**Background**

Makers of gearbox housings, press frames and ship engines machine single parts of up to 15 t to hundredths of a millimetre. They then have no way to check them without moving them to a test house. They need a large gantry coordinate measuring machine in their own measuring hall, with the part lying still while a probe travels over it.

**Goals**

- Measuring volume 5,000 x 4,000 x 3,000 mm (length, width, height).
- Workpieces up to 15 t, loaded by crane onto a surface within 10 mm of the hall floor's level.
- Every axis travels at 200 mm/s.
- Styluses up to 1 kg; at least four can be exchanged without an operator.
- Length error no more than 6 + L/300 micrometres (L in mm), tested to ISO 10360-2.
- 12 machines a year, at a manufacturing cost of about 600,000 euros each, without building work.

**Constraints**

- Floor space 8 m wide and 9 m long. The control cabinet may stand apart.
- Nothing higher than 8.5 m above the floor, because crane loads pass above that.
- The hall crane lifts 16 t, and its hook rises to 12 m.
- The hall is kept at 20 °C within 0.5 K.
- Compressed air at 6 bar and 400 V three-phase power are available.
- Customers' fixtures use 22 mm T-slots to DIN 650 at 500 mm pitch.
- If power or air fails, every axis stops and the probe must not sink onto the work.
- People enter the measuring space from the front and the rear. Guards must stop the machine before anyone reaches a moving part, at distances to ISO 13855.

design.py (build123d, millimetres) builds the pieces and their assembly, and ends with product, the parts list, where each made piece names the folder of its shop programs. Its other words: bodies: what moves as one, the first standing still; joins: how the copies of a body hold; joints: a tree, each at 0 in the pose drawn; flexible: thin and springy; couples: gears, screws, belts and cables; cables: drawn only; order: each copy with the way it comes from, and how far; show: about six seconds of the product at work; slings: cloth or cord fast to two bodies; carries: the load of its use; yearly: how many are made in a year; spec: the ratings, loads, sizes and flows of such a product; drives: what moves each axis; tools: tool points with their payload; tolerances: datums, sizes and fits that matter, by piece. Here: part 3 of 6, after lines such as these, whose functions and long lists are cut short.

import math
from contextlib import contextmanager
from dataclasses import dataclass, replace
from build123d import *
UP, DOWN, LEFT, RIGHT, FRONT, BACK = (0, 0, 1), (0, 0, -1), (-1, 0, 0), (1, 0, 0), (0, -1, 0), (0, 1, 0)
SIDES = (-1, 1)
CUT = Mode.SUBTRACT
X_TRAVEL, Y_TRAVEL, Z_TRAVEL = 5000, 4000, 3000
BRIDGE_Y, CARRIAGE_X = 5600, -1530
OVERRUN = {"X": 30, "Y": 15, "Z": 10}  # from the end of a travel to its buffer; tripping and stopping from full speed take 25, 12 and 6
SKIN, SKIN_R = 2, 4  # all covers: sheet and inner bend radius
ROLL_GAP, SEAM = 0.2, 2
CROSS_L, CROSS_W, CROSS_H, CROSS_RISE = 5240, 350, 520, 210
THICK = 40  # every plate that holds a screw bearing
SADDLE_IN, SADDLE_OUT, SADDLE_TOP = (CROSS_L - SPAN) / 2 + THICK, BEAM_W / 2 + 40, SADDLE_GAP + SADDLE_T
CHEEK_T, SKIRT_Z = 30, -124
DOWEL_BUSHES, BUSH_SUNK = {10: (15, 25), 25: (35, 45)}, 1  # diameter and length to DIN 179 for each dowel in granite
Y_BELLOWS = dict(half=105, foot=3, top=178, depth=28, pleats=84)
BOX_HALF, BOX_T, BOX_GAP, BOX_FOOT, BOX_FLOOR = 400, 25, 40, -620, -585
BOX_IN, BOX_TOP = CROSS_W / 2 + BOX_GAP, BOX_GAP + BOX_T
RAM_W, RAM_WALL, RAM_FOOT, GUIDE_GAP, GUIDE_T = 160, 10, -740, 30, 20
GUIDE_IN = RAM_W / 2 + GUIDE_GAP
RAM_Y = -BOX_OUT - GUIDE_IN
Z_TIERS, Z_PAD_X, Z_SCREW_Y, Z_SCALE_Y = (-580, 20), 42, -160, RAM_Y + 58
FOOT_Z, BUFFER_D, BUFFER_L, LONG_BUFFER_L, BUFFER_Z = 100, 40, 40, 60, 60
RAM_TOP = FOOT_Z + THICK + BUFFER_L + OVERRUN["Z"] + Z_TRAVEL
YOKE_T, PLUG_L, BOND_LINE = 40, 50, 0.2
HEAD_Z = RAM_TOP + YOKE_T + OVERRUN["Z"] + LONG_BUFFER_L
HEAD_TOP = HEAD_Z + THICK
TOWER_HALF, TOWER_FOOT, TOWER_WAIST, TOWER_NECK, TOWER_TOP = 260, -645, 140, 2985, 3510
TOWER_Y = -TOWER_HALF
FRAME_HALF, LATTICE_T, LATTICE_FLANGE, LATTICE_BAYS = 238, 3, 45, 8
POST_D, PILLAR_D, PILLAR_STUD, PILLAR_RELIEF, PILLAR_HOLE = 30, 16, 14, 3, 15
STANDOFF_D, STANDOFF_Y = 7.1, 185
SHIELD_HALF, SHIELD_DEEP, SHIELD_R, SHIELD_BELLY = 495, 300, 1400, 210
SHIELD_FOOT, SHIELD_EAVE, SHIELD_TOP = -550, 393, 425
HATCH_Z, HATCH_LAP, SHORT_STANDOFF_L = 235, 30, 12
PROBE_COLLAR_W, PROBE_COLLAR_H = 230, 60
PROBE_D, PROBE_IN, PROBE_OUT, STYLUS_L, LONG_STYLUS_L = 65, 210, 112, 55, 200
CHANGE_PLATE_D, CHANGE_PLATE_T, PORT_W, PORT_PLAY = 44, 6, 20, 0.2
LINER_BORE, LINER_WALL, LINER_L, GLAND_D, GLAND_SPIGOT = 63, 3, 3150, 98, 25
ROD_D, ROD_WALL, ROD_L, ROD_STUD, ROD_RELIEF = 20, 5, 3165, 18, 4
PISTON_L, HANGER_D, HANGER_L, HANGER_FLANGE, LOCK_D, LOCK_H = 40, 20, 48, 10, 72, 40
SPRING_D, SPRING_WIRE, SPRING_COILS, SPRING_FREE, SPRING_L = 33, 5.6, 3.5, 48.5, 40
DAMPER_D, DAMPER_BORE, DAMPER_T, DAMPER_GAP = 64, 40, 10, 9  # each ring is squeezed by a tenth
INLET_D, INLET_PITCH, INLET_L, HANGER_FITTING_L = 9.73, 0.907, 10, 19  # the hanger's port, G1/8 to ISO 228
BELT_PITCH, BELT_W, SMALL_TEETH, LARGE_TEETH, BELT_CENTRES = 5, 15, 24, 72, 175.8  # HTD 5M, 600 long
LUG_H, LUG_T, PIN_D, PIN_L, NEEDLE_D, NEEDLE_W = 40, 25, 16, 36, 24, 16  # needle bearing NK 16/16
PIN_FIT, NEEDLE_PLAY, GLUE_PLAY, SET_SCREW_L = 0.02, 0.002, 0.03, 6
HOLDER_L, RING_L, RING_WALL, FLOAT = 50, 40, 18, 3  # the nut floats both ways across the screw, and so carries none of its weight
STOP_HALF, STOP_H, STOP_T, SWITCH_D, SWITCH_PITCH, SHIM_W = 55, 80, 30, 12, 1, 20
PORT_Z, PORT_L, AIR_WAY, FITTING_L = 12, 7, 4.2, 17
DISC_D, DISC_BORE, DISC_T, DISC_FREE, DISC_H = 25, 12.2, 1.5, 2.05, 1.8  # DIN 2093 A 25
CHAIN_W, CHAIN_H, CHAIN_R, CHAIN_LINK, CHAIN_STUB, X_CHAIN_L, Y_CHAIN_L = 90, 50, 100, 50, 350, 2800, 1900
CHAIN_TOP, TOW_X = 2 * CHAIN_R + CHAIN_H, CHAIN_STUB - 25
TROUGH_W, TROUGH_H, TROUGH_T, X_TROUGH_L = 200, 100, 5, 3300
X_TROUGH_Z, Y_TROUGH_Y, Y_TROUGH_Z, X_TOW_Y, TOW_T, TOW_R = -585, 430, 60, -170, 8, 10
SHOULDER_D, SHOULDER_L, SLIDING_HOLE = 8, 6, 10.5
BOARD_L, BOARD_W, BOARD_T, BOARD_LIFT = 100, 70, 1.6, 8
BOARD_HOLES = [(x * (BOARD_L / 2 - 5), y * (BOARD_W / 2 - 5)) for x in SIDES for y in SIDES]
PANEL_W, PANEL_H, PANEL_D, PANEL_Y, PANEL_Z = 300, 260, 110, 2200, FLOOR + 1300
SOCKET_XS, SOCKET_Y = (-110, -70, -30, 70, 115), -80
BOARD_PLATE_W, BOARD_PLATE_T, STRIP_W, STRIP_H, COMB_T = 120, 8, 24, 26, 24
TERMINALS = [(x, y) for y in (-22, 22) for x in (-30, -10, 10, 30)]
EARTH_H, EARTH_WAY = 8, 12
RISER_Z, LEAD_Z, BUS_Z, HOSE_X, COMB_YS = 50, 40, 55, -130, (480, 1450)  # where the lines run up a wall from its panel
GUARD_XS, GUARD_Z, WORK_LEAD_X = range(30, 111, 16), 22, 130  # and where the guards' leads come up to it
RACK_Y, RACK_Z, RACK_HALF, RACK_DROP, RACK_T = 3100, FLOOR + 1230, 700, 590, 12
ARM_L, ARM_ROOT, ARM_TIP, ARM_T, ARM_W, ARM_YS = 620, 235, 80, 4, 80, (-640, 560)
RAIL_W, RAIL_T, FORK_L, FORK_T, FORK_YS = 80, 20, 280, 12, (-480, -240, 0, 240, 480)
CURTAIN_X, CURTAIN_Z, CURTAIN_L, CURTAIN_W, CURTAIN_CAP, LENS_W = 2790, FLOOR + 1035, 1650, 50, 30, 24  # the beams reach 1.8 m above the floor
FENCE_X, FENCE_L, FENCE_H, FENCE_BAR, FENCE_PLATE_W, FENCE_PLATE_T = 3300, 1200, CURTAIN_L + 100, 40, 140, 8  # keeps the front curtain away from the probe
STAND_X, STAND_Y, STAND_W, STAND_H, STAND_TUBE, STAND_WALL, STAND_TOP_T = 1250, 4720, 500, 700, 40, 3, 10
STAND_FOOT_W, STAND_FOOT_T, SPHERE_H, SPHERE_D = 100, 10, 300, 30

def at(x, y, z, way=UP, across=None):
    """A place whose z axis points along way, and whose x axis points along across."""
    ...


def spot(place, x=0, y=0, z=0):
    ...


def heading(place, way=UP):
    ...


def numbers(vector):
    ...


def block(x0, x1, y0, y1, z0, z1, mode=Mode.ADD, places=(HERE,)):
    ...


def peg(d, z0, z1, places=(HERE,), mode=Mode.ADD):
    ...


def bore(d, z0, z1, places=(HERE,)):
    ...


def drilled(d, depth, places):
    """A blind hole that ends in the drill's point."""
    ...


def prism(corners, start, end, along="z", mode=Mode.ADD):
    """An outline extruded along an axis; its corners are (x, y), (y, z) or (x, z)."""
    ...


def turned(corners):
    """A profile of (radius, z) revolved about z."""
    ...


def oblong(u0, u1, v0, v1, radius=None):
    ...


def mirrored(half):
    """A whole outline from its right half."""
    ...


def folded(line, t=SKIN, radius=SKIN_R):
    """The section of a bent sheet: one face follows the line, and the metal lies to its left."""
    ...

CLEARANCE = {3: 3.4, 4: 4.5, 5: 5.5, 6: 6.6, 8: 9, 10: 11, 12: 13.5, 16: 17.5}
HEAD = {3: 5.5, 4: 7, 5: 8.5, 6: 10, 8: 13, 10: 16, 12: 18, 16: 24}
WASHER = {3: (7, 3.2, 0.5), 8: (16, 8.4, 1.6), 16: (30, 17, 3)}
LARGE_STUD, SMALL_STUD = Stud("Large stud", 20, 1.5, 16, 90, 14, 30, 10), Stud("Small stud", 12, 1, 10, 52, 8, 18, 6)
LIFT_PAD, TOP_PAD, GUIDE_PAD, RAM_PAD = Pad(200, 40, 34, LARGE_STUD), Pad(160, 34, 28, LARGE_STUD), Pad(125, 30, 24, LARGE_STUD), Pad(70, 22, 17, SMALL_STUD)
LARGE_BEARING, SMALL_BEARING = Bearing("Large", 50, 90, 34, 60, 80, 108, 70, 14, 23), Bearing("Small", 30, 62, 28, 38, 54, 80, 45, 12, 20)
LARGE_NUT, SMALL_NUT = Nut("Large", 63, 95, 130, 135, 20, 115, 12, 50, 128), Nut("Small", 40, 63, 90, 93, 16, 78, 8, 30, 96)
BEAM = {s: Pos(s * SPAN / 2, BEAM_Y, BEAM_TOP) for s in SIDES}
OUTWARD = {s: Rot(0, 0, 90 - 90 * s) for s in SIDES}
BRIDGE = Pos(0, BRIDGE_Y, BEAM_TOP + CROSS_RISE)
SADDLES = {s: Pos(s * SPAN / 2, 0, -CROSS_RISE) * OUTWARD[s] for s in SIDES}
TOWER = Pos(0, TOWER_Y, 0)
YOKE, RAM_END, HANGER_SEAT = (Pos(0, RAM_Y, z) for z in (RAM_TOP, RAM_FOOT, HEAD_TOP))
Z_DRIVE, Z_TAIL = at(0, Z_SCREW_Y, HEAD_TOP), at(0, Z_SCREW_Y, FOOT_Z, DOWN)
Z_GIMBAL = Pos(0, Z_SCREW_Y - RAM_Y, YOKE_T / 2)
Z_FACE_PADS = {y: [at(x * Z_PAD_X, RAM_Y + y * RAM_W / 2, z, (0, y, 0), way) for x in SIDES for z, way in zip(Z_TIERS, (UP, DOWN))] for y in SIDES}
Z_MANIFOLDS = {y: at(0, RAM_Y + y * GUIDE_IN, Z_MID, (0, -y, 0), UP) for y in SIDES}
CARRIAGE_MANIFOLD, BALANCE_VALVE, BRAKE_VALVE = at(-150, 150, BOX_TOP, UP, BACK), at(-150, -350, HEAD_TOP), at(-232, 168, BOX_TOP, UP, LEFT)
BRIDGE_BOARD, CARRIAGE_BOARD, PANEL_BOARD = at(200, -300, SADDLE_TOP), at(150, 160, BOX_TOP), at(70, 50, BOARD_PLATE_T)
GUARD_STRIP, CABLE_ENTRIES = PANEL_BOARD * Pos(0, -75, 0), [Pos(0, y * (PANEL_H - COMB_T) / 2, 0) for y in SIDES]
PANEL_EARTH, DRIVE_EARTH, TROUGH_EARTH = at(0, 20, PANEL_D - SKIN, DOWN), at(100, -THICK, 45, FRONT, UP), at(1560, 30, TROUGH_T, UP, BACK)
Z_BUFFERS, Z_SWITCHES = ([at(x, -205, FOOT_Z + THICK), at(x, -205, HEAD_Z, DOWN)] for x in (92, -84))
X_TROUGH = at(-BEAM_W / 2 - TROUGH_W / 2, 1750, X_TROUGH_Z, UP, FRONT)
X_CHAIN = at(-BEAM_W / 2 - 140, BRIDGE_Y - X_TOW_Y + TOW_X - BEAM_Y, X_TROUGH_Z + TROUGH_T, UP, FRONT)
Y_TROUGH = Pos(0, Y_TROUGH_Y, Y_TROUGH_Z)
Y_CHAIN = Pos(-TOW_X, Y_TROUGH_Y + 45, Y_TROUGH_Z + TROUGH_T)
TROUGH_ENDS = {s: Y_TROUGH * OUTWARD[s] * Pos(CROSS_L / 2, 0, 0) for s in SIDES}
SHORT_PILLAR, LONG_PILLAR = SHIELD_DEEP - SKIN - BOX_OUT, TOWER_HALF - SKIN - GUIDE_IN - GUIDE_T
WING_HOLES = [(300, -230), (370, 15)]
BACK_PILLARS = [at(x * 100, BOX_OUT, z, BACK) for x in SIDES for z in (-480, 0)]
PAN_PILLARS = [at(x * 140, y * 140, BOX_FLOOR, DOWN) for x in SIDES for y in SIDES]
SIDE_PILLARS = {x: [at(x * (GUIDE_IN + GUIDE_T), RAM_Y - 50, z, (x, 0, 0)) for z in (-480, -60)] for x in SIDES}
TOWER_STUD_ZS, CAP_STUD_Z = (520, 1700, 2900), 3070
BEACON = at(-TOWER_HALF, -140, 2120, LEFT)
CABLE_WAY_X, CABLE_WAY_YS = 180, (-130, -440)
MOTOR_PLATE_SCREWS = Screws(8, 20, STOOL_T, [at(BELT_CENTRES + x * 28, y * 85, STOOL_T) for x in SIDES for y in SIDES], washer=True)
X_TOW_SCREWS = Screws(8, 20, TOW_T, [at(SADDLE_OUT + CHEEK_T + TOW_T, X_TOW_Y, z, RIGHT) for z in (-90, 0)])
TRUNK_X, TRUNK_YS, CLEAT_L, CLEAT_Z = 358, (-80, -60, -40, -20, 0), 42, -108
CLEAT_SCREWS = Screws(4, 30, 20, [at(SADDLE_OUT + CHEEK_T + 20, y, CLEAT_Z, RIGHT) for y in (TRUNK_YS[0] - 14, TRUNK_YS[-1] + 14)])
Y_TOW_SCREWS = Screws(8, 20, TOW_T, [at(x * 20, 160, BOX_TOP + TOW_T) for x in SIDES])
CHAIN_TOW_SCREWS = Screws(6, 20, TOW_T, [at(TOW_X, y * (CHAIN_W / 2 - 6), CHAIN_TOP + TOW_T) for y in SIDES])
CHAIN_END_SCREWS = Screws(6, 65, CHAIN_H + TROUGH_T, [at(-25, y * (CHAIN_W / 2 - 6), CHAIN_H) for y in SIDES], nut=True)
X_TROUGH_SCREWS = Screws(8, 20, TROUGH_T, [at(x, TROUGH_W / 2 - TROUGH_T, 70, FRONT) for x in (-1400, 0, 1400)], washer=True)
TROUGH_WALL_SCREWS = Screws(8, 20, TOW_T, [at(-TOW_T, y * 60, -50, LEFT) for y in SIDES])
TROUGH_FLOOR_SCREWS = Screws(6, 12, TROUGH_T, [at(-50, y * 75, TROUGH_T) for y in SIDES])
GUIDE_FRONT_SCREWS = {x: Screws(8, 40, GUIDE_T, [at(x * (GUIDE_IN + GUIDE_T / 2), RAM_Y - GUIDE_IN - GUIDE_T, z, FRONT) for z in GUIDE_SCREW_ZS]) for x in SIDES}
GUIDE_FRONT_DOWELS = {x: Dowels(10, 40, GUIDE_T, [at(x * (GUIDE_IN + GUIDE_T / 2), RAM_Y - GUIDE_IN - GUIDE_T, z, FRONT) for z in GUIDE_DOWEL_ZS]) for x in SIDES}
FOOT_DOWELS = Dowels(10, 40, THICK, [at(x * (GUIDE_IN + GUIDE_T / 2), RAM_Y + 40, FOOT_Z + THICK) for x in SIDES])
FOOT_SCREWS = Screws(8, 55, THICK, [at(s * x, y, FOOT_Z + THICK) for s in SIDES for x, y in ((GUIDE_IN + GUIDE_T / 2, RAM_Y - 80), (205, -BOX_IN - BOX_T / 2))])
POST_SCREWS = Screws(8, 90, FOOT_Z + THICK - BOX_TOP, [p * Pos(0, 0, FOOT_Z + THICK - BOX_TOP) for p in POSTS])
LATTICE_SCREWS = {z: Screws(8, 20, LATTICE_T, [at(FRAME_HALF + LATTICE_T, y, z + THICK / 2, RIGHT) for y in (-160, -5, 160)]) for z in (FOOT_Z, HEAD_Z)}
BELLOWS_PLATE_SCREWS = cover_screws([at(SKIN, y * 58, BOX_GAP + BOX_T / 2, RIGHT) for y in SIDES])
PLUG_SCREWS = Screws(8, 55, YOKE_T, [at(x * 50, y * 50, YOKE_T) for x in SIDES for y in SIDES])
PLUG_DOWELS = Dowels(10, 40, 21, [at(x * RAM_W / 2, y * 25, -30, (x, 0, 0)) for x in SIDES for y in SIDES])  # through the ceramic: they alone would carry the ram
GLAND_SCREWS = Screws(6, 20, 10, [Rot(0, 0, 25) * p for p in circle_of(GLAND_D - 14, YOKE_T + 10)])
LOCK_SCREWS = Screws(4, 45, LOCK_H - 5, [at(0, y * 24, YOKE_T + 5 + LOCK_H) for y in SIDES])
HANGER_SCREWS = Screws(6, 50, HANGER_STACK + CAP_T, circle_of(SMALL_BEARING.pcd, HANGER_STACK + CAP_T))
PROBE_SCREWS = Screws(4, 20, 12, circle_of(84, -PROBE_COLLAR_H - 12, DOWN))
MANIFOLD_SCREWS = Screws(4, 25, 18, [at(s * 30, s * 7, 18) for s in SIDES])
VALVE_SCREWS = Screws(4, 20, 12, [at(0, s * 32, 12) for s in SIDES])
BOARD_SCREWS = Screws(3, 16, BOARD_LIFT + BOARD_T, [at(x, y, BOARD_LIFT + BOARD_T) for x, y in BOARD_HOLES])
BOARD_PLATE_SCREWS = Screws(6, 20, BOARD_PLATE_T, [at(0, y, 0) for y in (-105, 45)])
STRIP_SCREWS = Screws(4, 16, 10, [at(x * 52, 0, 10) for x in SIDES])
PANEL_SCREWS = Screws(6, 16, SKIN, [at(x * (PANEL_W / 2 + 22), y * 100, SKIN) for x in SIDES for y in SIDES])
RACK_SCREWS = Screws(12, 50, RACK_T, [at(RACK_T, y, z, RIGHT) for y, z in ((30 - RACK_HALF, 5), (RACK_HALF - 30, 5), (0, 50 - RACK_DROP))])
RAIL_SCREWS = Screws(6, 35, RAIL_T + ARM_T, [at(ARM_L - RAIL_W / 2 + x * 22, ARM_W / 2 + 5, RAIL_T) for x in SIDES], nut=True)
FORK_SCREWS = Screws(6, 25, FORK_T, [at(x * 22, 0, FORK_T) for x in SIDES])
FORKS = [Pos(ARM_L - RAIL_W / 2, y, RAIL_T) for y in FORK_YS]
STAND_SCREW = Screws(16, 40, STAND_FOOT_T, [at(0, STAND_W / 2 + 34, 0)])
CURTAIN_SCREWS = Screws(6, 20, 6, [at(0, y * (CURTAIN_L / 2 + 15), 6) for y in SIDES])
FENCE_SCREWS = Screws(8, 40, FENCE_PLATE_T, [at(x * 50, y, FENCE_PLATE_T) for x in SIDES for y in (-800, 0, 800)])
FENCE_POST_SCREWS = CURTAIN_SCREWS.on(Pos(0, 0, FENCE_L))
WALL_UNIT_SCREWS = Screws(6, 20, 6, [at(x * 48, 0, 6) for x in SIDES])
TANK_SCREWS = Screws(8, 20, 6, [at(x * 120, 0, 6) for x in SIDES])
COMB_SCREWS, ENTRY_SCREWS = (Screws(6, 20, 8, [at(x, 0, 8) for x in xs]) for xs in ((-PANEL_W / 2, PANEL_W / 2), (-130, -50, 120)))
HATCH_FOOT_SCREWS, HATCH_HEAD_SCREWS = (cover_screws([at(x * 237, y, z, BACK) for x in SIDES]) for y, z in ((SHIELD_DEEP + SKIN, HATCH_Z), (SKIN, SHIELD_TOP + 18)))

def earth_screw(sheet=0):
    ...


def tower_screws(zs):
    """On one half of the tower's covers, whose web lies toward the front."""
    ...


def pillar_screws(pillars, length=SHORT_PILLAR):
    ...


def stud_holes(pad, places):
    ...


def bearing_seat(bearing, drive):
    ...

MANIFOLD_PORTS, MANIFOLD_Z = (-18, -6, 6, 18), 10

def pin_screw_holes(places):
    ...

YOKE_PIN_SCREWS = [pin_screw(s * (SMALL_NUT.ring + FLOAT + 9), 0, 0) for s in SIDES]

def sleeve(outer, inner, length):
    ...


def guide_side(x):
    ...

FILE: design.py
def make_right_guide_side():
    return guide_side(1)


def make_guide_front():
    with BuildPart() as plate:
        prism(oblong(-GUIDE_IN - GUIDE_T, GUIDE_IN + GUIDE_T, BOX_FOOT, FOOT_Z, 3), RAM_Y - GUIDE_IN - GUIDE_T, RAM_Y - GUIDE_IN, "y")
        stud_holes(RAM_PAD, Z_FACE_PADS[-1])
        for pattern in (*GUIDE_FRONT_SCREWS.values(), *GUIDE_FRONT_DOWELS.values()):
            pattern.holes()
        MANIFOLD_SCREWS.on(Z_MANIFOLDS[-1]).tapped()
    return plate.part


def make_tower_post():
    return sleeve(POST_D, CLEARANCE[8], FOOT_Z - BOX_TOP)


def tower_deck(z, drive, end):
    """What the tower's foot and head share: outline, cable ways, bearing seat, buffer and limit switch. Each lies on z = 0."""
    own = Pos(0, 0, -z)
    prism(oblong(-FRAME_HALF, FRAME_HALF, TOWER_Y - FRAME_HALF + 1, TOWER_Y + FRAME_HALF - 1, 10), 0, THICK)
    for s in SIDES:
        prism(oblong(s * CABLE_WAY_X - 30, s * CABLE_WAY_X + 30, CABLE_WAY_YS[end] - 40, CABLE_WAY_YS[end] + 40, 14), 0, THICK, mode=CUT)
    bearing_seat(SMALL_BEARING, own * drive)
    LATTICE_SCREWS[z].on(*OUTWARD.values()).on(own * TOWER).tapped()
    bore(8, 0, -26, [own * Z_BUFFERS[end]])
    bore(SWITCH_D, 0, -THICK, [own * Z_SWITCHES[end]])
    return own


def make_tower_foot():
    with BuildPart() as plate:
        own = tower_deck(FOOT_Z, Z_TAIL, 0)
        prism(oblong(2 - GUIDE_IN, GUIDE_IN - 2, RAM_Y - GUIDE_IN + 2, RAM_Y + GUIDE_IN - 2, 14), 0, THICK, mode=CUT)
        for pattern in (FOOT_SCREWS, FOOT_DOWELS, POST_SCREWS):
            pattern.on(own).holes()
    return plate.part

def make_tower_head():
    with BuildPart() as plate:
        own = tower_deck(HEAD_Z, Z_DRIVE, 1)
        prism(oblong(BELT_CENTRES - 46, BELT_CENTRES + 46, Z_SCREW_Y - 62, Z_SCREW_Y + 46, 12), 0, THICK, mode=CUT)  # the motor hangs through it
        MOTOR_PLATE_SCREWS.on(own * Z_DRIVE).tapped()
        VALVE_SCREWS.on(own * BALANCE_VALVE).tapped()
        HANGER_SCREWS.on(own * HANGER_SEAT).tapped()
        bore(HANGER_D + 1, 0, THICK, [Pos(0, RAM_Y, 0)])
        bore(SPRING_D + 3, THICK + DAMPER_GAP - SPRING_L, THICK, [Pos(0, RAM_Y, 0)])
    return plate.part


def lattice_windows(half, start, end, along):
    """Triangles that leave two chords and a zigzag of braces."""
    rise = (HEAD_Z - FOOT_Z - THICK - 60) / (LATTICE_BAYS + 1)
    for k in range(LATTICE_BAYS):
        s, z = (-1) ** k, FOOT_Z + THICK + 30 + (k + 1) * rise
        prism([(s * half, z - rise + 30, 12), (s * half, z + rise - 30, 12), (-s * (half - 30), z, 12)], start, end, along, CUT)


def make_lattice_side():
    outer = FRAME_HALF + LATTICE_T
    with BuildPart() as side:
        prism(folded([(outer - LATTICE_FLANGE, -outer), (outer, -outer), (outer, outer), (outer - LATTICE_FLANGE, outer)], LATTICE_T), FOOT_Z, HEAD_TOP)
        lattice_windows(STANDOFF_Y - 18, FRAME_HALF, outer, "x")
        bore(STANDOFF_D, 0, LATTICE_T, LATTICE_STANDOFFS)
        for screws in LATTICE_SCREWS.values():
            screws.holes()
    return side.part


LATTICE_STANDOFFS = [at(FRAME_HALF, y * STANDOFF_Y, z, RIGHT) for y in SIDES for z in (*TOWER_STUD_ZS, CAP_STUD_Z)]


def make_lattice_face():
    outer = FRAME_HALF + LATTICE_T
    with BuildPart() as face:
        prism(oblong(15 - FRAME_HALF, FRAME_HALF - 15, FOOT_Z, HEAD_TOP, 5), outer, outer + LATTICE_T, "y")
        lattice_windows(STANDOFF_Y, outer, outer + LATTICE_T, "y")
    return face.part


def pillar(length):
    with BuildPart() as body:
        turned([(0, -PILLAR_STUD), (3, -PILLAR_STUD), (4, 1 - PILLAR_STUD), (4, -PILLAR_RELIEF), (3, -PILLAR_RELIEF), (3, 0),
                (PILLAR_D / 2, 0), (PILLAR_D / 2, length - 0.5), (PILLAR_D / 2 - 0.5, length), (0, length)])
        bore(5, length - PILLAR_HOLE, length)
        bore(4.5, -PILLAR_D, PILLAR_D, [at(0, 0, length - 2 * PILLAR_HOLE, RIGHT)])  # for a tommy bar
    return body.part


def make_short_pillar():
    return pillar(SHORT_PILLAR)


def make_long_pillar():
    return pillar(LONG_PILLAR)


def make_bellows_plate():
    with BuildPart() as plate:
        half, axis = Y_BELLOWS["half"], BOX_TOP + LUG_H
        prism(mirrored([(30, BOX_GAP - 1, 3), (30, 16, 3), (half, 16, 3), (half, Y_BELLOWS["top"], 3), (26, Y_BELLOWS["top"], 3), (26, axis - 26, 20)]), 0, SKIN, "x")
        BELLOWS_PLATE_SCREWS.holes()
    return plate.part


# ---------------------------------------------------------------- Covers of carriage and tower

def tower_half(z0, z1, legs=TOWER_HALF - SEAM / 2):
    prism(folded(mirrored([(-TOWER_HALF, legs - TOWER_HALF), (-TOWER_HALF, -TOWER_HALF)])), z0, z1)


def tower_cover():
    tower_half(TOWER_WAIST, TOWER_NECK)
    tower_screws(TOWER_STUD_ZS).holes(play=1)


def make_tower_back():
    with BuildPart() as cover:
        tower_cover()
        bore(STANDOFF_D, 0, -3 * SKIN, HATCH_HEAD_SCREWS.on((TOWER * OUTWARD[-1]).inverse()).places)
    return cover.part


def make_tower_front():
    with BuildPart() as cover:
        tower_cover()
        bore(22.5, 1, -SKIN - 1, [BEACON])
    return cover.part


def make_tower_cap_half():
    with BuildPart() as cover:
        tower_half(TOWER_NECK + SEAM, TOWER_TOP - SKIN, TOWER_HALF)
        tower_screws([CAP_STUD_Z]).holes(play=1)
    return cover.part


def make_tower_lid():
    with BuildPart() as lid:
        with BuildSketch():
            RectangleRounded(2 * TOWER_HALF, 2 * TOWER_HALF, SKIN_R + SKIN)
            with Locations((BELT_CENTRES - 30, 100)), GridLocations(0, 20, 1, 8):  # the motor's warm air leaves here
                SlotOverall(120, 6, mode=CUT)
        extrude(amount=SKIN)
    return lid.part


def make_guide_cover():
    with BuildPart() as cover:
        tower_half(TOWER_FOOT, TOWER_WAIST - SEAM, 2 * TOWER_HALF - SHIELD_DEEP + 5)
        pillar_screws(SIDE_PILLARS[-1] + SIDE_PILLARS[1], LONG_PILLAR).on(TOWER.inverse()).holes(play=1)
    return cover.part


def make_belly_pan():
    half = TOWER_HALF - SKIN - 0.5
    with BuildPart() as pan:
        prism(folded(mirrored([(-half, SHIELD_FOOT + 15), (-half, TOWER_FOOT)])), SKIN + SKIN_R - 2 * TOWER_HALF, SHIELD_DEEP - SKIN - 0.5, "y")
        prism(oblong(-110, 110, RAM_Y - 95, RAM_Y + 95, 30), TOWER_FOOT, TOWER_FOOT + SKIN, mode=CUT)
        pillar_screws(PAN_PILLARS).holes(play=1)
    return pan.part


def make_back_cover():
    """Comes off downward, between carriage and trough"""
    with BuildPart() as cover:
        prism(oblong(-TOWER_HALF, TOWER_HALF, TOWER_FOOT, HATCH_Z + HATCH_LAP / 2, 3), SHIELD_DEEP - SKIN, SHIELD_DEEP, "y")
        pillar_screws(BACK_PILLARS).holes(play=1)
        bore(STANDOFF_D, 0, -3 * SKIN, HATCH_FOOT_SCREWS.places)
    return cover.part


def make_service_hatch():
    """Lifts off over the tow arm and the cables, and opens the way to board, manifold and valve"""
    back, foot = SHIELD_DEEP + SKIN, HATCH_Z - HATCH_LAP / 2
    with BuildPart() as hatch:
        prism(folded([(back, foot), (back, SHIELD_TOP), (SKIN, SHIELD_TOP), (SKIN, SHIELD_TOP + HATCH_LAP)]), -TOWER_HALF, TOWER_HALF, "x")
        prism(oblong(-55, 215, 0, spot(Y_CHAIN).Z + CHAIN_TOP + 20, 12), SHIELD_DEEP, back, "y", CUT)
        HATCH_FOOT_SCREWS.holes(play=1)
        HATCH_HEAD_SCREWS.holes(play=1)
    return hatch.part


def shield_point(z, inset=0):
    """On the shield's curved flank, or inset from it along the radius."""
    angle = math.asin((z - SHIELD_BELLY) / SHIELD_R)
    return SHIELD_HALF - SHIELD_R + (SHIELD_R - inset) * math.cos(angle), SHIELD_BELLY + (SHIELD_R - inset) * math.sin(angle)


ROOF_LINE = [(TOWER_HALF + 1, SHIELD_TOP - SKIN), (shield_point(SHIELD_EAVE)[0], SHIELD_EAVE)]


def make_shield_wing():
    with BuildPart() as wing:
        with BuildSketch(Plane.XZ):
            with BuildLine():
                flank = [shield_point(z) for z in (SHIELD_FOOT, SHIELD_BELLY, SHIELD_EAVE + SKIN)]
                ThreePointArc(*flank)
                Polyline(flank[-1], (TOWER_HALF + 1, SHIELD_TOP), (TOWER_HALF + 1, SHIELD_FOOT), flank[0])
            make_face()
            with Locations(*WING_HOLES):
                Circle(3.25, mode=CUT)
        extrude(amount=SKIN / 2, both=True)
    return wing.part


def make_shield_flank():
    with BuildPart() as flank:
        with BuildSketch(Plane.XZ):
            with BuildLine():
                outer, inner = ([shield_point(z, inset) for z in (SHIELD_FOOT, SHIELD_BELLY, SHIELD_EAVE)] for inset in (0, SKIN))
                ThreePointArc(*outer)
                ThreePointArc(*inner)
                Line(outer[0], inner[0])
                Line(outer[-1], inner[-1])
            make_face()
        extrude(amount=SHIELD_DEEP - SKIN, both=True)
        prism(oblong(-CROSS_W / 2 - 8, CROSS_W / 2 + 8, 2 * SHIELD_FOOT, Y_BELLOWS["top"] + 8, 6), 0, 2 * SHIELD_HALF, "x", CUT)  # crossbeam and bellows
    return flank.part


def make_shield_roof():
    with BuildPart() as roof:
        prism(folded(ROOF_LINE), SKIN - SHIELD_DEEP, SHIELD_DEEP - SKIN, "y")
    return roof.part


def make_beacon():
    with BuildPart() as beacon:
        turned([(0, -12), (11, -12), (11, 0), (45, 0), (45, 25), (36, 30), (36, 100, 25), (0, 100)])
    return beacon.part


# ---------------------------------------------------------------- Ram, counterbalance and probe

PROBE_LEAD_X = -56


def make_ram():
    """A ceramic tube, ground and lapped on its four faces."""
    with BuildPart() as ram:
        block(-RAM_W / 2, RAM_W / 2, -RAM_W / 2, RAM_W / 2, 0, RAM_TOP - RAM_FOOT)
        chamfer(ram.edges().filter_by(Axis.Z), 2)
        chamfer(ram.edges().group_by(Axis.Z)[0], 1)  # leads it in between the pads
        inner = RAM_W / 2 - RAM_WALL
        prism(oblong(-inner, inner, -inner, inner, 8), 0, RAM_TOP - RAM_FOOT, mode=CUT)
        PLUG_DOWELS.on(Pos(0, 0, RAM_TOP - RAM_FOOT), at(0, 0, 0, DOWN)).holes(play=2 * BOND_LINE)
    return ram.part


def make_ram_plug():
    half = RAM_W / 2 - RAM_WALL - BOND_LINE
    with BuildPart() as plug:
        prism(oblong(-half, half, -half, half, 8), -PLUG_L, 0)
        bore(PROBE_D + 5, -PLUG_L, 0)
        bore(11, -PLUG_L, 0, [Pos(PROBE_LEAD_X, 0, 0)])
        PLUG_SCREWS.tapped()
        PLUG_DOWELS.holes()
    return plug.part


def make_ram_yoke():
    """Caps the ram, carries the cylinder and forks round the gimbal"""
    gap, axis = SMALL_NUT.ring + FLOAT, spot(Z_GIMBAL).Y
    with BuildPart() as yoke:
        prism(mirrored([(gap + LUG_T, -RAM_W / 2 - 5, 12), (gap + LUG_T, axis + 20, 4), (gap, axis + 20, 4), (gap, axis - gap - 2, 14)]), 0, YOKE_T)
        bore(LINER_BORE + 2 * LINER_WALL + 0.5, 0, YOKE_T)
        bore(11, 0, YOKE_T, [Pos(PROBE_LEAD_X, 0, 0)])
        bore(PIN_D, 0, LUG_T, [Z_GIMBAL * p for p in SMALL_NUT.lugs])  # reamed for the m6 pins
        pin_screw_holes([Z_GIMBAL * p for p in YOKE_PIN_SCREWS])
        PLUG_SCREWS.holes()
        GLAND_SCREWS.tapped()
    return yoke.part


def make_cylinder_liner():
    """Cylinder tube, sold honed and hard-anodised."""
    return sleeve(LINER_BORE + 2 * LINER_WALL, LINER_BORE, LINER_L)


GLAND_PROFILE = [(LINER_BORE / 2 - 1, 0), (LINER_BORE / 2 - 0.05, 1), (LINER_BORE / 2 - 0.05, GLAND_SPIGOT), (LINER_BORE / 2 + LINER_WALL, GLAND_SPIGOT),
                 (LINER_BORE / 2 + LINER_WALL, YOKE_T), (GLAND_D / 2, YOKE_T), (GLAND_D / 2, YOKE_T + 10)]
GLAND_BORE, ROD_BUSH_D, ROD_BUSH_L, GLAND_SEAL_Z = ROD_D + 0.5, 23, 20, 28
SEAL_CORD, SEAL_GROOVE, SEAL_DEPTH, GLIDE_T = 2.5, 3.3, 3.7, 1.5  # each O-ring stands still, and presses a PTFE ring on
BAND_W, BAND_T, BAND_ZS, PISTON_PLAY, FILTER_T = 5.6, 1.5, (-8, 8 - PISTON_L), 0.3, 6
PISTON_SEAL, ROD_SEAL = round(LINER_BORE - 2 * (GLIDE_T + SEAL_CORD)), round(ROD_D + 2 * GLIDE_T)


def make_cylinder_gland():
    with BuildPart() as gland:
        turned([(GLAND_BORE / 2, 0), *GLAND_PROFILE, (GLAND_BORE / 2, YOKE_T + 10)])
        bore(ROD_BUSH_D, 0, ROD_BUSH_L)  # H7
        bore(ROD_D + 2 * SEAL_DEPTH, GLAND_SEAL_Z - SEAL_GROOVE / 2, GLAND_SEAL_Z + SEAL_GROOVE / 2)
        GLAND_SCREWS.holes()
        LOCK_SCREWS.tapped()
    return gland.part


def make_ram_brake():
    """Its springs grip the piston rod when the air fails or its valve drops out."""
    with BuildPart() as brake:
        peg(LOCK_D, YOKE_T + 10, YOKE_T + 10 + LOCK_H)
        bore(ROD_D + 0.4, YOKE_T, YOKE_T + 10 + LOCK_H)
        LOCK_SCREWS.holes(sunk=5)
    return brake.part


def rod_spigot(way):
    """An M12 spigot with its relief, standing on z = 0."""
    return [(r, way * z) for r, z in ((4.7, 0), (4.7, ROD_RELIEF), (6, ROD_RELIEF), (6, ROD_STUD - 1.3), (4.7, ROD_STUD))]


def make_piston():
    """Rides on two guide bands, with the seal between them."""
    r = LINER_BORE / 2 - PISTON_PLAY
    with BuildPart() as piston:
        turned([(0, -PISTON_L), (r - 1, -PISTON_L), (r, 1 - PISTON_L), (r, -1), (r - 1, 0), *rod_spigot(1), (0, ROD_STUD)])
        for z, width, depth in ((-PISTON_L / 2, SEAL_GROOVE, SEAL_DEPTH), *((z, BAND_W, BAND_T) for z in BAND_ZS)):
            add(Pos(0, 0, z - width / 2) * sleeve(LINER_BORE, LINER_BORE - 2 * depth, width), mode=CUT)
    return piston.part


def make_ptfe_ring(inner, t, groove):
    with BuildPart() as ring:
        turned(oblong(inner / 2, inner / 2 + t, 0.1 - groove / 2, groove / 2 - 0.1))
        block(0, inner, -0.1, 0.1, -groove, groove, CUT)  # its lapped step cut is drawn straight
    return ring.part


def make_liner_filter():
    """The liner breathes through it, and nothing drops onto the probe head."""
    with BuildPart() as disc:
        peg(LINER_BORE - 0.1, 0, FILTER_T)
    return disc.part


def make_piston_rod():
    """Hollow rod, sold hardened and hard-chromed. Air comes down it and leaves above the piston."""
    with BuildPart() as rod:
        add(sleeve(ROD_D, ROD_D - 2 * ROD_WALL, ROD_L))
        bore(12, 0, -ROD_STUD - 4, [at(0, 0, 0, DOWN), at(0, 0, ROD_L)])
        bore(3.5, -ROD_D, ROD_D, [at(0, 0, ROD_STUD + 13, RIGHT)])
    return rod.part


def make_rod_hanger():
    top = HANGER_L + HANGER_FLANGE
    with BuildPart() as hanger:
        turned([(AIR_WAY / 2, -ROD_STUD), *rod_spigot(-1)[::-1], (HANGER_D / 2 - 1, 0), (HANGER_D / 2, 1), (HANGER_D / 2, HANGER_L),
                (DAMPER_D / 2, HANGER_L), (DAMPER_D / 2, top), (AIR_WAY / 2, top)])
        drilled(INLET_D, INLET_L, [Pos(0, 0, top)])
    return hanger.part


def make_hanger_fitting():
    with BuildPart() as fitting:  # body and release collar are one piece
        with BuildSketch():
            RegularPolygon(6.5, 6, major_radius=False)
        extrude(amount=5)
        peg(INLET_D, -6, 0)
        peg(11.8, 0, HANGER_FITTING_L - 2.5)
        peg(10, 0, HANGER_FITTING_L)
        bore(4.5, -6, HANGER_FITTING_L)
        bore(FEED_HOSE[0], 2, HANGER_FITTING_L)
    return fitting.part


def make_hanger_spring():
    return sleeve(SPRING_D, SPRING_D - 2 * SPRING_WIRE, SPRING_L)


def make_damper_ring():
    return sleeve(DAMPER_D, DAMPER_BORE, DAMPER_T)


def make_o_ring(d, cord):
    with BuildPart() as ring:
        Torus((d + cord) / 2, cord / 2)
    return ring.part


def valve_ports(half, z, outlet):
    for s, (d, _) in zip(SIDES, (FEED_HOSE, outlet)):
        bore(d, 0, -8, [at(s * half, 0, z, (s, 0, 0))])
    VALVE_SCREWS.holes()


def make_balance_regulator():
    with BuildPart() as valve:
        prism(oblong(-22, 22, -40, 40, 5), 0, 12)
        block(-22, 22, -22, 22, 12, 48)
        peg(30, 48, 76)
        valve_ports(22, 30, FEED_HOSE)
    return valve.part


def make_brake_valve():
    with BuildPart() as valve:
        prism(oblong(-10, 10, -40, 40, 5), 0, 12)
        block(-10, 10, -20, 20, 12, 24)
        prism(oblong(-10, 10, -14, 14, 4), 24, 55)  # coil
        valve_ports(10, MANIFOLD_Z, PAD_HOSE)
    return valve.part


def make_probe_collar():
    half = PROBE_COLLAR_W / 2
    with BuildPart() as collar:
        prism(oblong(-half, half, -half, half, 15), -PROBE_COLLAR_H, 0)
        bore(PROBE_D + 0.5, -PROBE_COLLAR_H, 0)
        PLUG_SCREWS.on(at(0, 0, 0, DOWN)).holes(sunk=PROBE_COLLAR_H)
        PROBE_SCREWS.tapped()
        drilled(14, 8, [at(0, -half, -PROBE_COLLAR_H / 2, FRONT)])
    return collar.part


def make_probe_head():
    with BuildPart() as head:
        turned([(0, PROBE_IN), (PROBE_D / 2 - 1, PROBE_IN), (PROBE_D / 2, PROBE_IN - 1), (PROBE_D / 2, 0), (49, 0), (49, -12), (36, -12), (36, 35 - PROBE_OUT),
                (24, 15 - PROBE_OUT), (24, -PROBE_OUT), (0, -PROBE_OUT)])
        bore(20, -PROBE_OUT, 6 - PROBE_OUT)  # centres the change plate
        PROBE_SCREWS.on(Pos(0, 0, PROBE_COLLAR_H)).holes()
    return head.part


def make_stylus(length):
    """A fork's prongs pass between the two flanges. The neck is round only toward -x, so it goes home one way only."""
    r, half, lower = CHANGE_PLATE_D / 2, (PORT_W - PORT_PLAY) / 2, -CHANGE_PLATE_T - FORK_T - PORT_PLAY
    with BuildPart() as stylus:
        turned([(0, 5), (8, 5), (9.95, 3), (9.95, 0), (r, 0), (r, -CHANGE_PLATE_T), (half, -CHANGE_PLATE_T), (half, lower), (r, lower), (r, lower - 3),
                (7, lower - 3), (2.5, -28), (2.5, 6 - length), (0, 6 - length)])
        block(0, r - 4, -half, half, lower, -CHANGE_PLATE_T)
        with Locations(at(0, half, -CHANGE_PLATE_T - FORK_T / 2, BACK)):
            Cone(0, 3.4, 3.4, mode=CUT)  # takes the ball of the fork's detent
        with Locations((0, 0, 4 - length)):
            Sphere(4)
    return stylus.part


# ---------------------------------------------------------------- Cable ways and services

def trough(length):
    half = TROUGH_W / 2
    prism(mirrored([(half - TROUGH_T, TROUGH_T), (half - TROUGH_T, TROUGH_H), (half, TROUGH_H), (half, 0)]), -length / 2, length / 2, "x")


def make_x_trough():
    with BuildPart() as channel:
        trough(X_TROUGH_L)
        X_TROUGH_SCREWS.holes(sunk=TROUGH_W, play=2)  # wide, for inserts that lie far apart; washer and driver pass through the far flange
        CHAIN_END_SCREWS.on(X_TROUGH.inverse() * X_CHAIN * Pos(X_CHAIN_L, 0, 0)).holes()
        earth_screw(TROUGH_T).on(TROUGH_EARTH).holes()
    return channel.part


def make_y_trough():
    with BuildPart() as channel:
        trough(CROSS_L - 2 * SEAM)
        TROUGH_FLOOR_SCREWS.on(Y_TROUGH.inverse() * TROUGH_ENDS[-1]).holes()
        bore(SLIDING_HOLE, 0, -TROUGH_T, TROUGH_FLOOR_SCREWS.on(Y_TROUGH.inverse() * TROUGH_ENDS[1]).places)  # this end is free to grow
        CHAIN_END_SCREWS.on(Y_TROUGH.inverse() * Y_CHAIN * Pos(CARRIAGE_X + Y_CHAIN_L, 0, 0)).holes()
    return channel.part


def make_shoulder_screw():
    with BuildPart() as screw:
        turned([(0, -9), (3, -9), (3, 0), (SHOULDER_D / 2, 0), (SHOULDER_D / 2, SHOULDER_L), (6.5, SHOULDER_L), (6.5, SHOULDER_L + 3.1), (0, SHOULDER_L + 3.1)])
        block(-7, 7, -0.8, 0.8, SHOULDER_L + 1.5, SHOULDER_L + 4, CUT)
    return screw.part


def make_trough_bracket():
    with BuildPart() as bracket:
        prism(folded([(0, -70), (0, 0), (-70, 0)], TOW_T, TOW_R), -90, 90, "y")
        TROUGH_WALL_SCREWS.holes()
        TROUGH_FLOOR_SCREWS.tapped()
    return bracket.part


def make_x_tow_arm():
    x, z = SADDLE_OUT + CHEEK_T, X_TROUGH_Z + TROUGH_T + CHAIN_TOP
    with BuildPart() as arm:
        prism(folded([(x, 20), (x, z), (x + 125, z)], TOW_T, TOW_R), X_TOW_Y - 25, X_TOW_Y + 25, "y")
        X_TOW_SCREWS.holes()
        CHAIN_TOW_SCREWS.on((BRIDGE * SADDLES[-1]).inverse() * BEAM[-1] * X_CHAIN).holes()
    return arm.part


def make_cable_clamp():
    """Grips the five lines where they leave the X chain."""
    x = SADDLE_OUT + CHEEK_T
    with BuildPart() as clamp:
        prism(oblong(x, x + CLEAT_L, TRUNK_YS[0] - 21, TRUNK_YS[-1] + 21, 2), CLEAT_Z - 10, CLEAT_Z + 10)
        for y, (d, _) in zip(TRUNK_YS, (SERVO, SERVO, MAIN_HOSE, BUS, EARTH)):
            bore(d, -10, 10, [Pos(TRUNK_X, y, CLEAT_Z)])
        CLEAT_SCREWS.holes(sunk=CLEAT_L)
    return clamp.part


def comb(half, height, lines, screws):
    with BuildPart() as bar:
        prism(oblong(-half, half, 0, height, SKIN_R), -COMB_T / 2, COMB_T / 2, "y")
        for (d, _), x, z in lines:
            bore(d, -COMB_T / 2, COMB_T / 2, [at(x, 0, z, BACK)])
        screws.holes(sunk=height)
    return bar.part


def rising_lines():
    return [*[(SERVO, x, RISER_Z) for x in SOCKET_XS[:3]], *[(EARTH, s * EARTH_WAY, RISER_Z) for s in SIDES],
            *[(kind, spot(PANEL_BOARD, *TERMINALS[k]).X, z) for kind, ways, z in ((BUS, [1], BUS_Z), (LEAD_WIRE, [4, 5, 6], LEAD_Z)) for k in ways]]


def make_cable_comb():
    """Carries the lines that run up a wall, so that none hangs on its plug."""
    return comb(PANEL_W / 2 + 12, 70, [(MAIN_HOSE, HOSE_X, RISER_Z), *rising_lines()], COMB_SCREWS)


def make_cable_entry(upper):
    """Closes an end of a connector panel against chips and drips."""
    lines = rising_lines() if upper else [(LEAD_WIRE, WORK_LEAD_X, LEAD_Z), *[(GUARD_LEAD, x, GUARD_Z) for x in GUARD_XS]]
    return comb(PANEL_W / 2 - SKIN - 0.5, PANEL_D - SKIN - 0.5, lines, ENTRY_SCREWS)


def make_board_plate():
    with BuildPart() as plate:
        block(-BOARD_PLATE_W / 2, BOARD_PLATE_W / 2, -115, 55, -BOARD_PLATE_T, 0)
        BOARD_PLATE_SCREWS.holes()
        for screws in (BOARD_SCREWS, STRIP_SCREWS.on(PANEL_BOARD.inverse() * GUARD_STRIP)):
            screws.tapped(BOARD_PLATE_T)
    return plate.part


def make_guard_terminals():
    with BuildPart() as strip:
        block(-57, 57, -STRIP_W / 2, STRIP_W / 2, 0, STRIP_SCREWS.grip)
        block(-47, 47, -STRIP_W / 2, STRIP_W / 2, 0, STRIP_H)
        STRIP_SCREWS.holes()
    return strip.part


def make_earth_block():
    with BuildPart() as bar:
        block(-20, 20, -6, 6, 0, EARTH_H)
        bore(EARTH[0], -6, 6, [at(s * EARTH_WAY, 0, EARTH_H / 2, BACK) for s in SIDES])  # its clamping screws are left off
        earth_screw().holes()
    return bar.part


def make_y_tow_arm():
    z = spot(Y_CHAIN).Z + CHAIN_TOP
    with BuildPart() as arm:
        prism(folded([(140, BOX_TOP), (210, BOX_TOP), (210, z), (spot(Y_CHAIN).Y + 55, z)], TOW_T, TOW_R), -35, 35, "x")
        Y_TOW_SCREWS.holes()
        CHAIN_TOW_SCREWS.on(Y_CHAIN).holes()
    return arm.part


def make_chain_run(length):
    """The links that lie in the trough, from the bend to the fixed end."""
    with BuildPart() as run:
        for s in SIDES:
            block(-2 * CHAIN_LINK, length, s * CHAIN_W / 2, s * (CHAIN_W / 2 - 12), 0, CHAIN_H)
        links = [Pos(x, 0, 0) for x in range(0, length, CHAIN_LINK)]
        for z in (0, CHAIN_H - 3):
            block(18, 32, 12 - CHAIN_W / 2, CHAIN_W / 2 - 12, z, z + 3, places=links)
        block(-2, 2, -CHAIN_W, CHAIN_W, CHAIN_H - 12, CHAIN_H, CUT, links)
        CHAIN_END_SCREWS.on(Pos(length, 0, 0)).holes()
    return run.part


def make_chain_bend():
    centre = at(0, 0, CHAIN_R + CHAIN_H / 2, BACK)
    with BuildPart() as bend:
        for s in SIDES:
            peg(2 * CHAIN_R + CHAIN_H, s * CHAIN_W / 2, s * (CHAIN_W / 2 - 12), [centre])
        bore(2 * CHAIN_R - CHAIN_H, -CHAIN_W, CHAIN_W, [centre])
        block(0, CHAIN_TOP, -CHAIN_W, CHAIN_W, 0, CHAIN_TOP, CUT)
        block(-CHAIN_TOP, 0, -CHAIN_W, CHAIN_W, 0, CHAIN_H + 7, CUT)
        for s in SIDES:
            block(0, CHAIN_STUB, s * CHAIN_W / 2, s * (CHAIN_W / 2 - 12), 2 * CHAIN_R, CHAIN_TOP)
        links = [Pos(x + 25, 0, CHAIN_TOP / 2) for x in range(0, CHAIN_STUB, CHAIN_LINK)] + [Pos(0, 0, CHAIN_TOP / 2) * Rot(0, -a, 0) for a in range(15, 135, 30)]
        for z in (CHAIN_R - CHAIN_H / 2 + 0.5, CHAIN_R + CHAIN_H / 2 - 3.5):
            block(-7, 7, 11 - CHAIN_W / 2, CHAIN_W / 2 - 11, z, z + 3, places=links)
        CHAIN_TOW_SCREWS.tapped()
    return bend.part


def make_sensor_board():
    with BuildPart() as board:
        prism(oblong(-BOARD_L / 2, BOARD_L / 2, -BOARD_W / 2, BOARD_W / 2), 0, BOARD_T)
        bore(3.2, 0, BOARD_T, [Pos(x, y, 0) for x, y in BOARD_HOLES])
    return board.part


SOCKETS = [at(x, SOCKET_Y, PANEL_D) for x in SOCKET_XS]


def make_connector_panel():
    with BuildPart() as panel:
        prism(folded(mirrored([(PANEL_W / 2 + 35, SKIN), (PANEL_W / 2, SKIN), (PANEL_W / 2, PANEL_D)])), -PANEL_H / 2, PANEL_H / 2, "y")
        bore(22.5, 1, -SKIN - 1, SOCKETS)
        PANEL_SCREWS.holes(play=1)
        earth_screw(SKIN).on(PANEL_EARTH).holes()  # kept free of paint
    return panel.part


def make_panel_socket():
    with BuildPart() as socket:
        turned([(0, -12), (11, -12), (11, 0), (15, 0), (15, 4), (11.5, 4), (11.5, 20), (9, 20), (9, 6), (0, 6)])
        block(-1, 1, 7.5, 10, 6, 20)  # key
    return socket.part


def make_blanking_plug():
    with BuildPart() as blank:
        turned([(0, -12), (11, -12), (11, 0), (15, 0), (15, 4, 2), (0, 4)])
    return blank.part


PLUG_LENGTH = 55


def make_motor_plug():
    with BuildPart() as plug:
        turned([(11.5, 2), (14, 2), (14, 25), (12, 27), (12, PLUG_LENGTH - 8), (8, PLUG_LENGTH), (0, PLUG_LENGTH), (0, 14), (11.5, 14)])
    return plug.part


def make_air_service_unit():
    with BuildPart() as unit:
        prism(oblong(-60, 60, -15, 15, 4), 0, 6)
        block(-35, 35, -30, 30, 6, 76)
        peg(55, -170, 90, [at(0, 0, 42, BACK)])  # filter bowl below, regulator above
        peg(45, 76, 98)  # gauge
        bore(20.955, 0, -14, [at(-35, 0, 42, LEFT)])  # inlet G1/2
        WALL_UNIT_SCREWS.holes()
    return unit.part


def make_air_receiver():
    with BuildPart() as tank:
        peg(200, -220, 220, [at(0, 0, 110, BACK)])
        fillet(tank.edges().filter_by(GeomType.CIRCLE), 60)
        block(-40, 40, -25, 25, 0, 25)
        prism(oblong(-135, 135, -25, 25, 5), 0, 6)
        TANK_SCREWS.holes()
    return tank.part


def make_stop_button():
    with BuildPart() as station:
        prism(oblong(-60, 60, -15, 15, 4), 0, 6)
        prism(oblong(-34, 34, -34, 34, 6), 0, 55)
        turned([(0, 55), (14, 55), (14, 72), (20, 72), (20, 88, 8), (0, 88)])
        WALL_UNIT_SCREWS.holes()
    return station.part


def make_pendant():
    """Whoever works in the bay takes it along: with a curtain tripped, the axes move only slowly, and while its enabling switch is held."""
    with BuildPart() as pendant:
        prism(oblong(-40, 40, -104, 116, 12), 7, 52)
        peg(28, 52, 66, [Pos(0, 85, 0)])
        peg(40, 66, 80, [Pos(0, 85, 0)])  # stop button
        peg(14, 52, 85, [Pos(0, 25, 0)])  # joystick
    return pendant.part


def make_pendant_holder():
    with BuildPart() as holder:
        prism(mirrored([(45, -110), (45, -15), (60, -15, 4), (60, 15, 4)]), 0, 6)
        block(-45, 45, -110, -30, 6, 57)
        block(-41, 41, -104, -30, 6, 53, CUT)
        block(-8, 8, -110, -30, 20, 57, CUT)  # lets the lead out
        WALL_UNIT_SCREWS.holes()
    return holder.part


def make_workpiece_sensor():
    with BuildPart() as sensor:
        turned([(0, 0), (15, 0), (15, 12, 3), (0, 12)])
    return sensor.part

# ---------------------------------------------------------------- Light curtain, stylus rack and reference sphere

def make_light_curtain():
    """An extruded case between two end caps; its lens looks along x."""
    half, case = CURTAIN_W / 2, CURTAIN_L / 2 - CURTAIN_CAP
    with BuildPart() as post:
        prism(oblong(-half, half, 6, 6 + CURTAIN_W, 10), -case, case, "y")
        for y in SIDES:
            prism(oblong(-half - 1, half + 1, 5, 7 + CURTAIN_W, 11), y * case, y * CURTAIN_L / 2, "y")
        block(half - 1.5, half, -case, case, 6 + half - LENS_W / 2, 6 + half + LENS_W / 2, CUT)
        prism(oblong(-14, 14, -CURTAIN_L / 2 - 30, CURTAIN_L / 2 + 30, 5), 0, 6)
        CURTAIN_SCREWS.holes()
    return post.part


def make_guard_fence():
    """A frame closed with sheet. It stands out from a wall's front end, and carries a post of the light curtain."""
    half = FENCE_H / 2
    with BuildPart() as fence:
        block(-FENCE_PLATE_W / 2, FENCE_PLATE_W / 2, -half, half, 0, FENCE_PLATE_T)
        block(-FENCE_BAR / 2, FENCE_BAR / 2, -half, half, 0, FENCE_L)  # its tubes are drawn solid
        for s in SIDES:
            block(s * SKIN / 2, s * FENCE_BAR, FENCE_BAR - half, half - FENCE_BAR, FENCE_PLATE_T + FENCE_BAR, FENCE_L - FENCE_BAR, CUT)
        FENCE_SCREWS.holes()
        FENCE_POST_SCREWS.tapped()
    return fence.part


def make_rack_plate():
    with BuildPart() as plate:
        prism(mirrored([(0, -RACK_DROP, 60), (RACK_HALF, -ARM_ROOT - 10, 20), (RACK_HALF, 35, 20)]), 0, RACK_T, "x")
        RACK_SCREWS.holes()
    return plate.part


def make_rack_arm():
    with BuildPart() as arm:
        prism(folded([(ARM_W, 0), (0, 0), (0, -ARM_ROOT)], ARM_T, ARM_T), RACK_T, ARM_L, "x")
        prism([(RACK_T, -ARM_ROOT), (ARM_L, -ARM_ROOT), (ARM_L, -ARM_TIP)], 0, ARM_T, "y", CUT)
        RAIL_SCREWS.holes()
    return arm.part


def make_rack_rail():
    with BuildPart() as rail:
        block(ARM_L - RAIL_W, ARM_L, ARM_YS[0], ARM_YS[1] + ARM_W, 0, RAIL_T)
        RAIL_SCREWS.on(*[Pos(0, y, 0) for y in ARM_YS]).holes()
        FORK_SCREWS.on(*FORKS).tapped(RAIL_T)
    return rail.part


FORK_SEAT = FORK_L - RAIL_W / 2 - 30
FORK_DETENT = at(FORK_SEAT, PORT_W / 2, FORK_T / 2, FRONT)


def make_rack_fork():
    tip = FORK_L - RAIL_W / 2
    with BuildPart() as fork:
        half = [(-RAIL_W / 2, 35, 5), (tip, 35, 8), (tip, PORT_W / 2, 4), (FORK_SEAT - PORT_W / 2, PORT_W / 2, 9)]
        prism(half + [(x, -y, r) for x, y, r in half[::-1]], 0, FORK_T)
        bore(6, 0, -30, [FORK_DETENT])
        FORK_SCREWS.holes()
    return fork.part


def make_ball_plunger():
    with BuildPart() as plunger:  # its sprung ball is one piece with the body
        peg(6, -15, 0)
        chamfer(plunger.edges().filter_by(GeomType.CIRCLE), 0.5)
        with Locations((0, 0, -0.75)):
            Sphere(1.75)
        hex_socket(3, -15, -12.6)
    return plunger.part


def stand_tube(length):
    with BuildPart() as tube:
        with BuildSketch():
            RectangleRounded(STAND_TUBE, STAND_TUBE, STAND_WALL + 1)
            RectangleRounded(STAND_TUBE - 2 * STAND_WALL, STAND_TUBE - 2 * STAND_WALL, 1, mode=CUT)
        extrude(amount=length)
        bore(4.5, 0, STAND_TUBE, [at(0, 0, length / 2, BACK)])  # vent for welding
    return tube.part


def make_stand_leg():
    return stand_tube(STAND_H)


def make_stand_rail():
    return stand_tube(STAND_W - 2 * STAND_TUBE)


def make_stand_top():
    with BuildPart() as top:
        half = STAND_W / 2 + 20
        prism(oblong(-half, half, -half, half, 10), 0, STAND_TOP_T)
        bore(10, 0, STAND_TOP_T)
    return top.part


def make_stand_foot():
    """Joins two legs, and is bolted to a T-slot beside them"""
    half, inner = STAND_W / 2 + 10, STAND_W / 2 - STAND_TUBE - 5
    with BuildPart() as foot:
        block(-half, half, inner, inner + STAND_FOOT_W, -STAND_FOOT_T, 0)
        STAND_SCREW.holes()
    return foot.part


def make_t_nut():
    """Its origin lies between the shoulders that bear on the slot's lips."""
    with BuildPart() as nut:
        prism(mirrored([(17.5, -14), (17.5, 0), (10.8, 0), (10.8, 14)]), -17.5, 17.5, "y")
        bore(STAND_SCREW.d, -14, 14)
    return nut.part


def make_reference_sphere():
    with BuildPart() as post:
        turned([(0, -10), (5, -10), (5, 0), (35, 0), (35, 15), (18, 25), (18, SPHERE_H - 90), (5, SPHERE_H - 60), (5, SPHERE_H - 20), (0, SPHERE_H - 20)])
        with Locations((0, 0, SPHERE_H - SPHERE_D / 2)):
            Sphere(SPHERE_D / 2)
    return post.part


# ---------------------------------------------------------------- Fasteners

def hex_socket(af, z0, z1):
    with BuildSketch(Plane.XY.offset(z0)) as socket:
        RegularPolygon(af / 2, 6, major_radius=False)
    extrude(socket.sketch, amount=z1 - z0, mode=CUT)


def make_cap_screw(d, length):
    with BuildPart() as screw:
        turned([(0, -length), (d / 2, -length), (d / 2, 0), (HEAD[d] / 2, 0), (HEAD[d] / 2, d), (0, d)])
        hex_socket({3: 2.5, 4: 3, 5: 4, 6: 5}.get(d, d - 2), d / 2, d)
    return screw.part


def make_button_screw():
    with BuildPart() as screw:
        turned([(0, -12), (2.5, -12), (2.5, 0), (4.75, 0), (4.75, 0.5), (3.8, 1.9), (2.2, 2.75), (0, 2.75)])
        hex_socket(3, 0.8, 2.75)
    return screw.part


def make_set_screw():
    with BuildPart() as screw:
        peg(5, -SET_SCREW_L, 0)
        hex_socket(2.5, -3, 0)
    return screw.part


def make_dowel(d, length):
    with BuildPart() as pin:
        peg(d + 0.015, -length / 2, length / 2)  # m6
        chamfer(pin.edges().filter_by(GeomType.CIRCLE), 1)
    return pin.part


def make_dowel_bush(d):
    outer, length = DOWEL_BUSHES[d]
    with BuildPart() as bush:
        peg(outer, 0, length)
        bore(d, 0, length)  # H7
        chamfer(bush.edges().filter_by(GeomType.CIRCLE), 0.5)
    return bush.part


def make_hex_nut(d, af, height):
    with BuildPart() as nut:
        with BuildSketch():
            RegularPolygon(af / 2, 6, major_radius=False)
            Circle(d / 2, mode=CUT)
        extrude(amount=height)
    return nut.part


# ---------------------------------------------------------------- Order of assembly

PLACES, BODIES, JOINS, SLINGS, OPEN_STEPS, GROUPS = {}, {"frame": []}, [], [], [[]], []
JOINTS, COUPLES, MOTORS = [], [], {}
X_NAMES = dict(zip(SIDES, ("X left", "X right")))
# From buffer to buffer. The controller keeps to the travel, less the length that a longer stylus adds.
RANGES = {axis: [low - OVERRUN[axis], low + travel + OVERRUN[axis]]
          for axis, low, travel in (("X", -X_TRAVEL, X_TRAVEL), ("Y", -Y_TRAVEL / 2 - CARRIAGE_X, Y_TRAVEL), ("Z", -Z_TRAVEL, Z_TRAVEL))}


def copy_of(piece, body, place):
    PLACES.setdefault(piece, []).append(place)
    name = f"{piece}-{len(PLACES[piece])}"
    BODIES.setdefault(body, []).append(name)
    return name


def step(names, way=None, travel=0, **how):
    OPEN_STEPS[-1].append({"put": names, **({"from": numbers(way), "travel": travel} if travel and OPEN_STEPS[-1] else how)})
    return names


def put(piece, body, place, way=UP, travel=100, **how):
    """Fits one copy; the way that it comes from is given in its own frame."""
    return step([copy_of(piece, body, place)], heading(place, way), travel, **how)[0]


def fasten(screws, body, *frames):
    by_way, lift = {}, Pos(0, 0, WASHER[screws.d][2] if screws.washer else 0)
    for place in screws.on(*frames).places:
        by_way.setdefault(tuple(numbers(heading(place))), []).append(place)
    for way, places in by_way.items():
        if screws.washer:
            step([copy_of(f"Washer M{screws.d}", body, p) for p in places], way, 250)
        step([copy_of(f"{screws.kind} M{screws.d}x{screws.length}", body, p * lift) for p in places], way, screws.length + 20)
        if screws.nut:
            step([copy_of(f"Lock nut M{screws.d}", body, p * at(0, 0, -screws.grip, DOWN)) for p in places], -Vector(way), 20)


@contextmanager
def group(name, way=UP, travel=0, **how):
    """What is fitted inside is built aside, and then comes in as one."""
    GROUPS.append(name)
    name = f"{name} {GROUPS.count(name)}"
    OPEN_STEPS.append([])
    yield
    steps = OPEN_STEPS.pop()
    OPEN_STEPS[-1].append({"group": name, "steps": steps})
    step(["@" + name], way, travel, **how)


def join(kind, one, *others):
    JOINS.extend([one, other, kind] for other in others)
    return one


def fit_dowels(dowels, body, frame, piece):
    by_way = {}
    for place in dowels.on(frame).places:
        by_way.setdefault(tuple(numbers(heading(place))), []).append(copy_of(f"Dowel {dowels.d}x{dowels.length}", body, place * Pos(0, 0, -dowels.grip)))
    for way, pins in by_way.items():
        for pin in step(pins, way, dowels.grip + dowels.length):
            join("press", pin, piece)


def fit_dowel_bushes(dowels, body, frame, stone):
    """In slow, toughened epoxy: the dowels draw them into line, and it cures after the plate is screwed tight."""
    length = DOWEL_BUSHES[dowels.d][1]
    for place in dowels.on(frame).places:
        join("glue", put(f"Dowel bush {dowels.d}", body, place * Pos(0, 0, -dowels.grip - BUSH_SUNK - length), UP, 2 * length), stone)


def fit_sprung_stud(body, ball):
    springs = ball * Pos(0, 0, LARGE_STUD.neck)
    with group("sprung stud", heading(ball, DOWN), 120):
        put("Pad plunger", body, ball)
        put("Disc springs", body, springs, UP, 80)
        put("Spring sleeve", body, springs * Pos(0, 0, 2 * DISC_H), UP, 80)
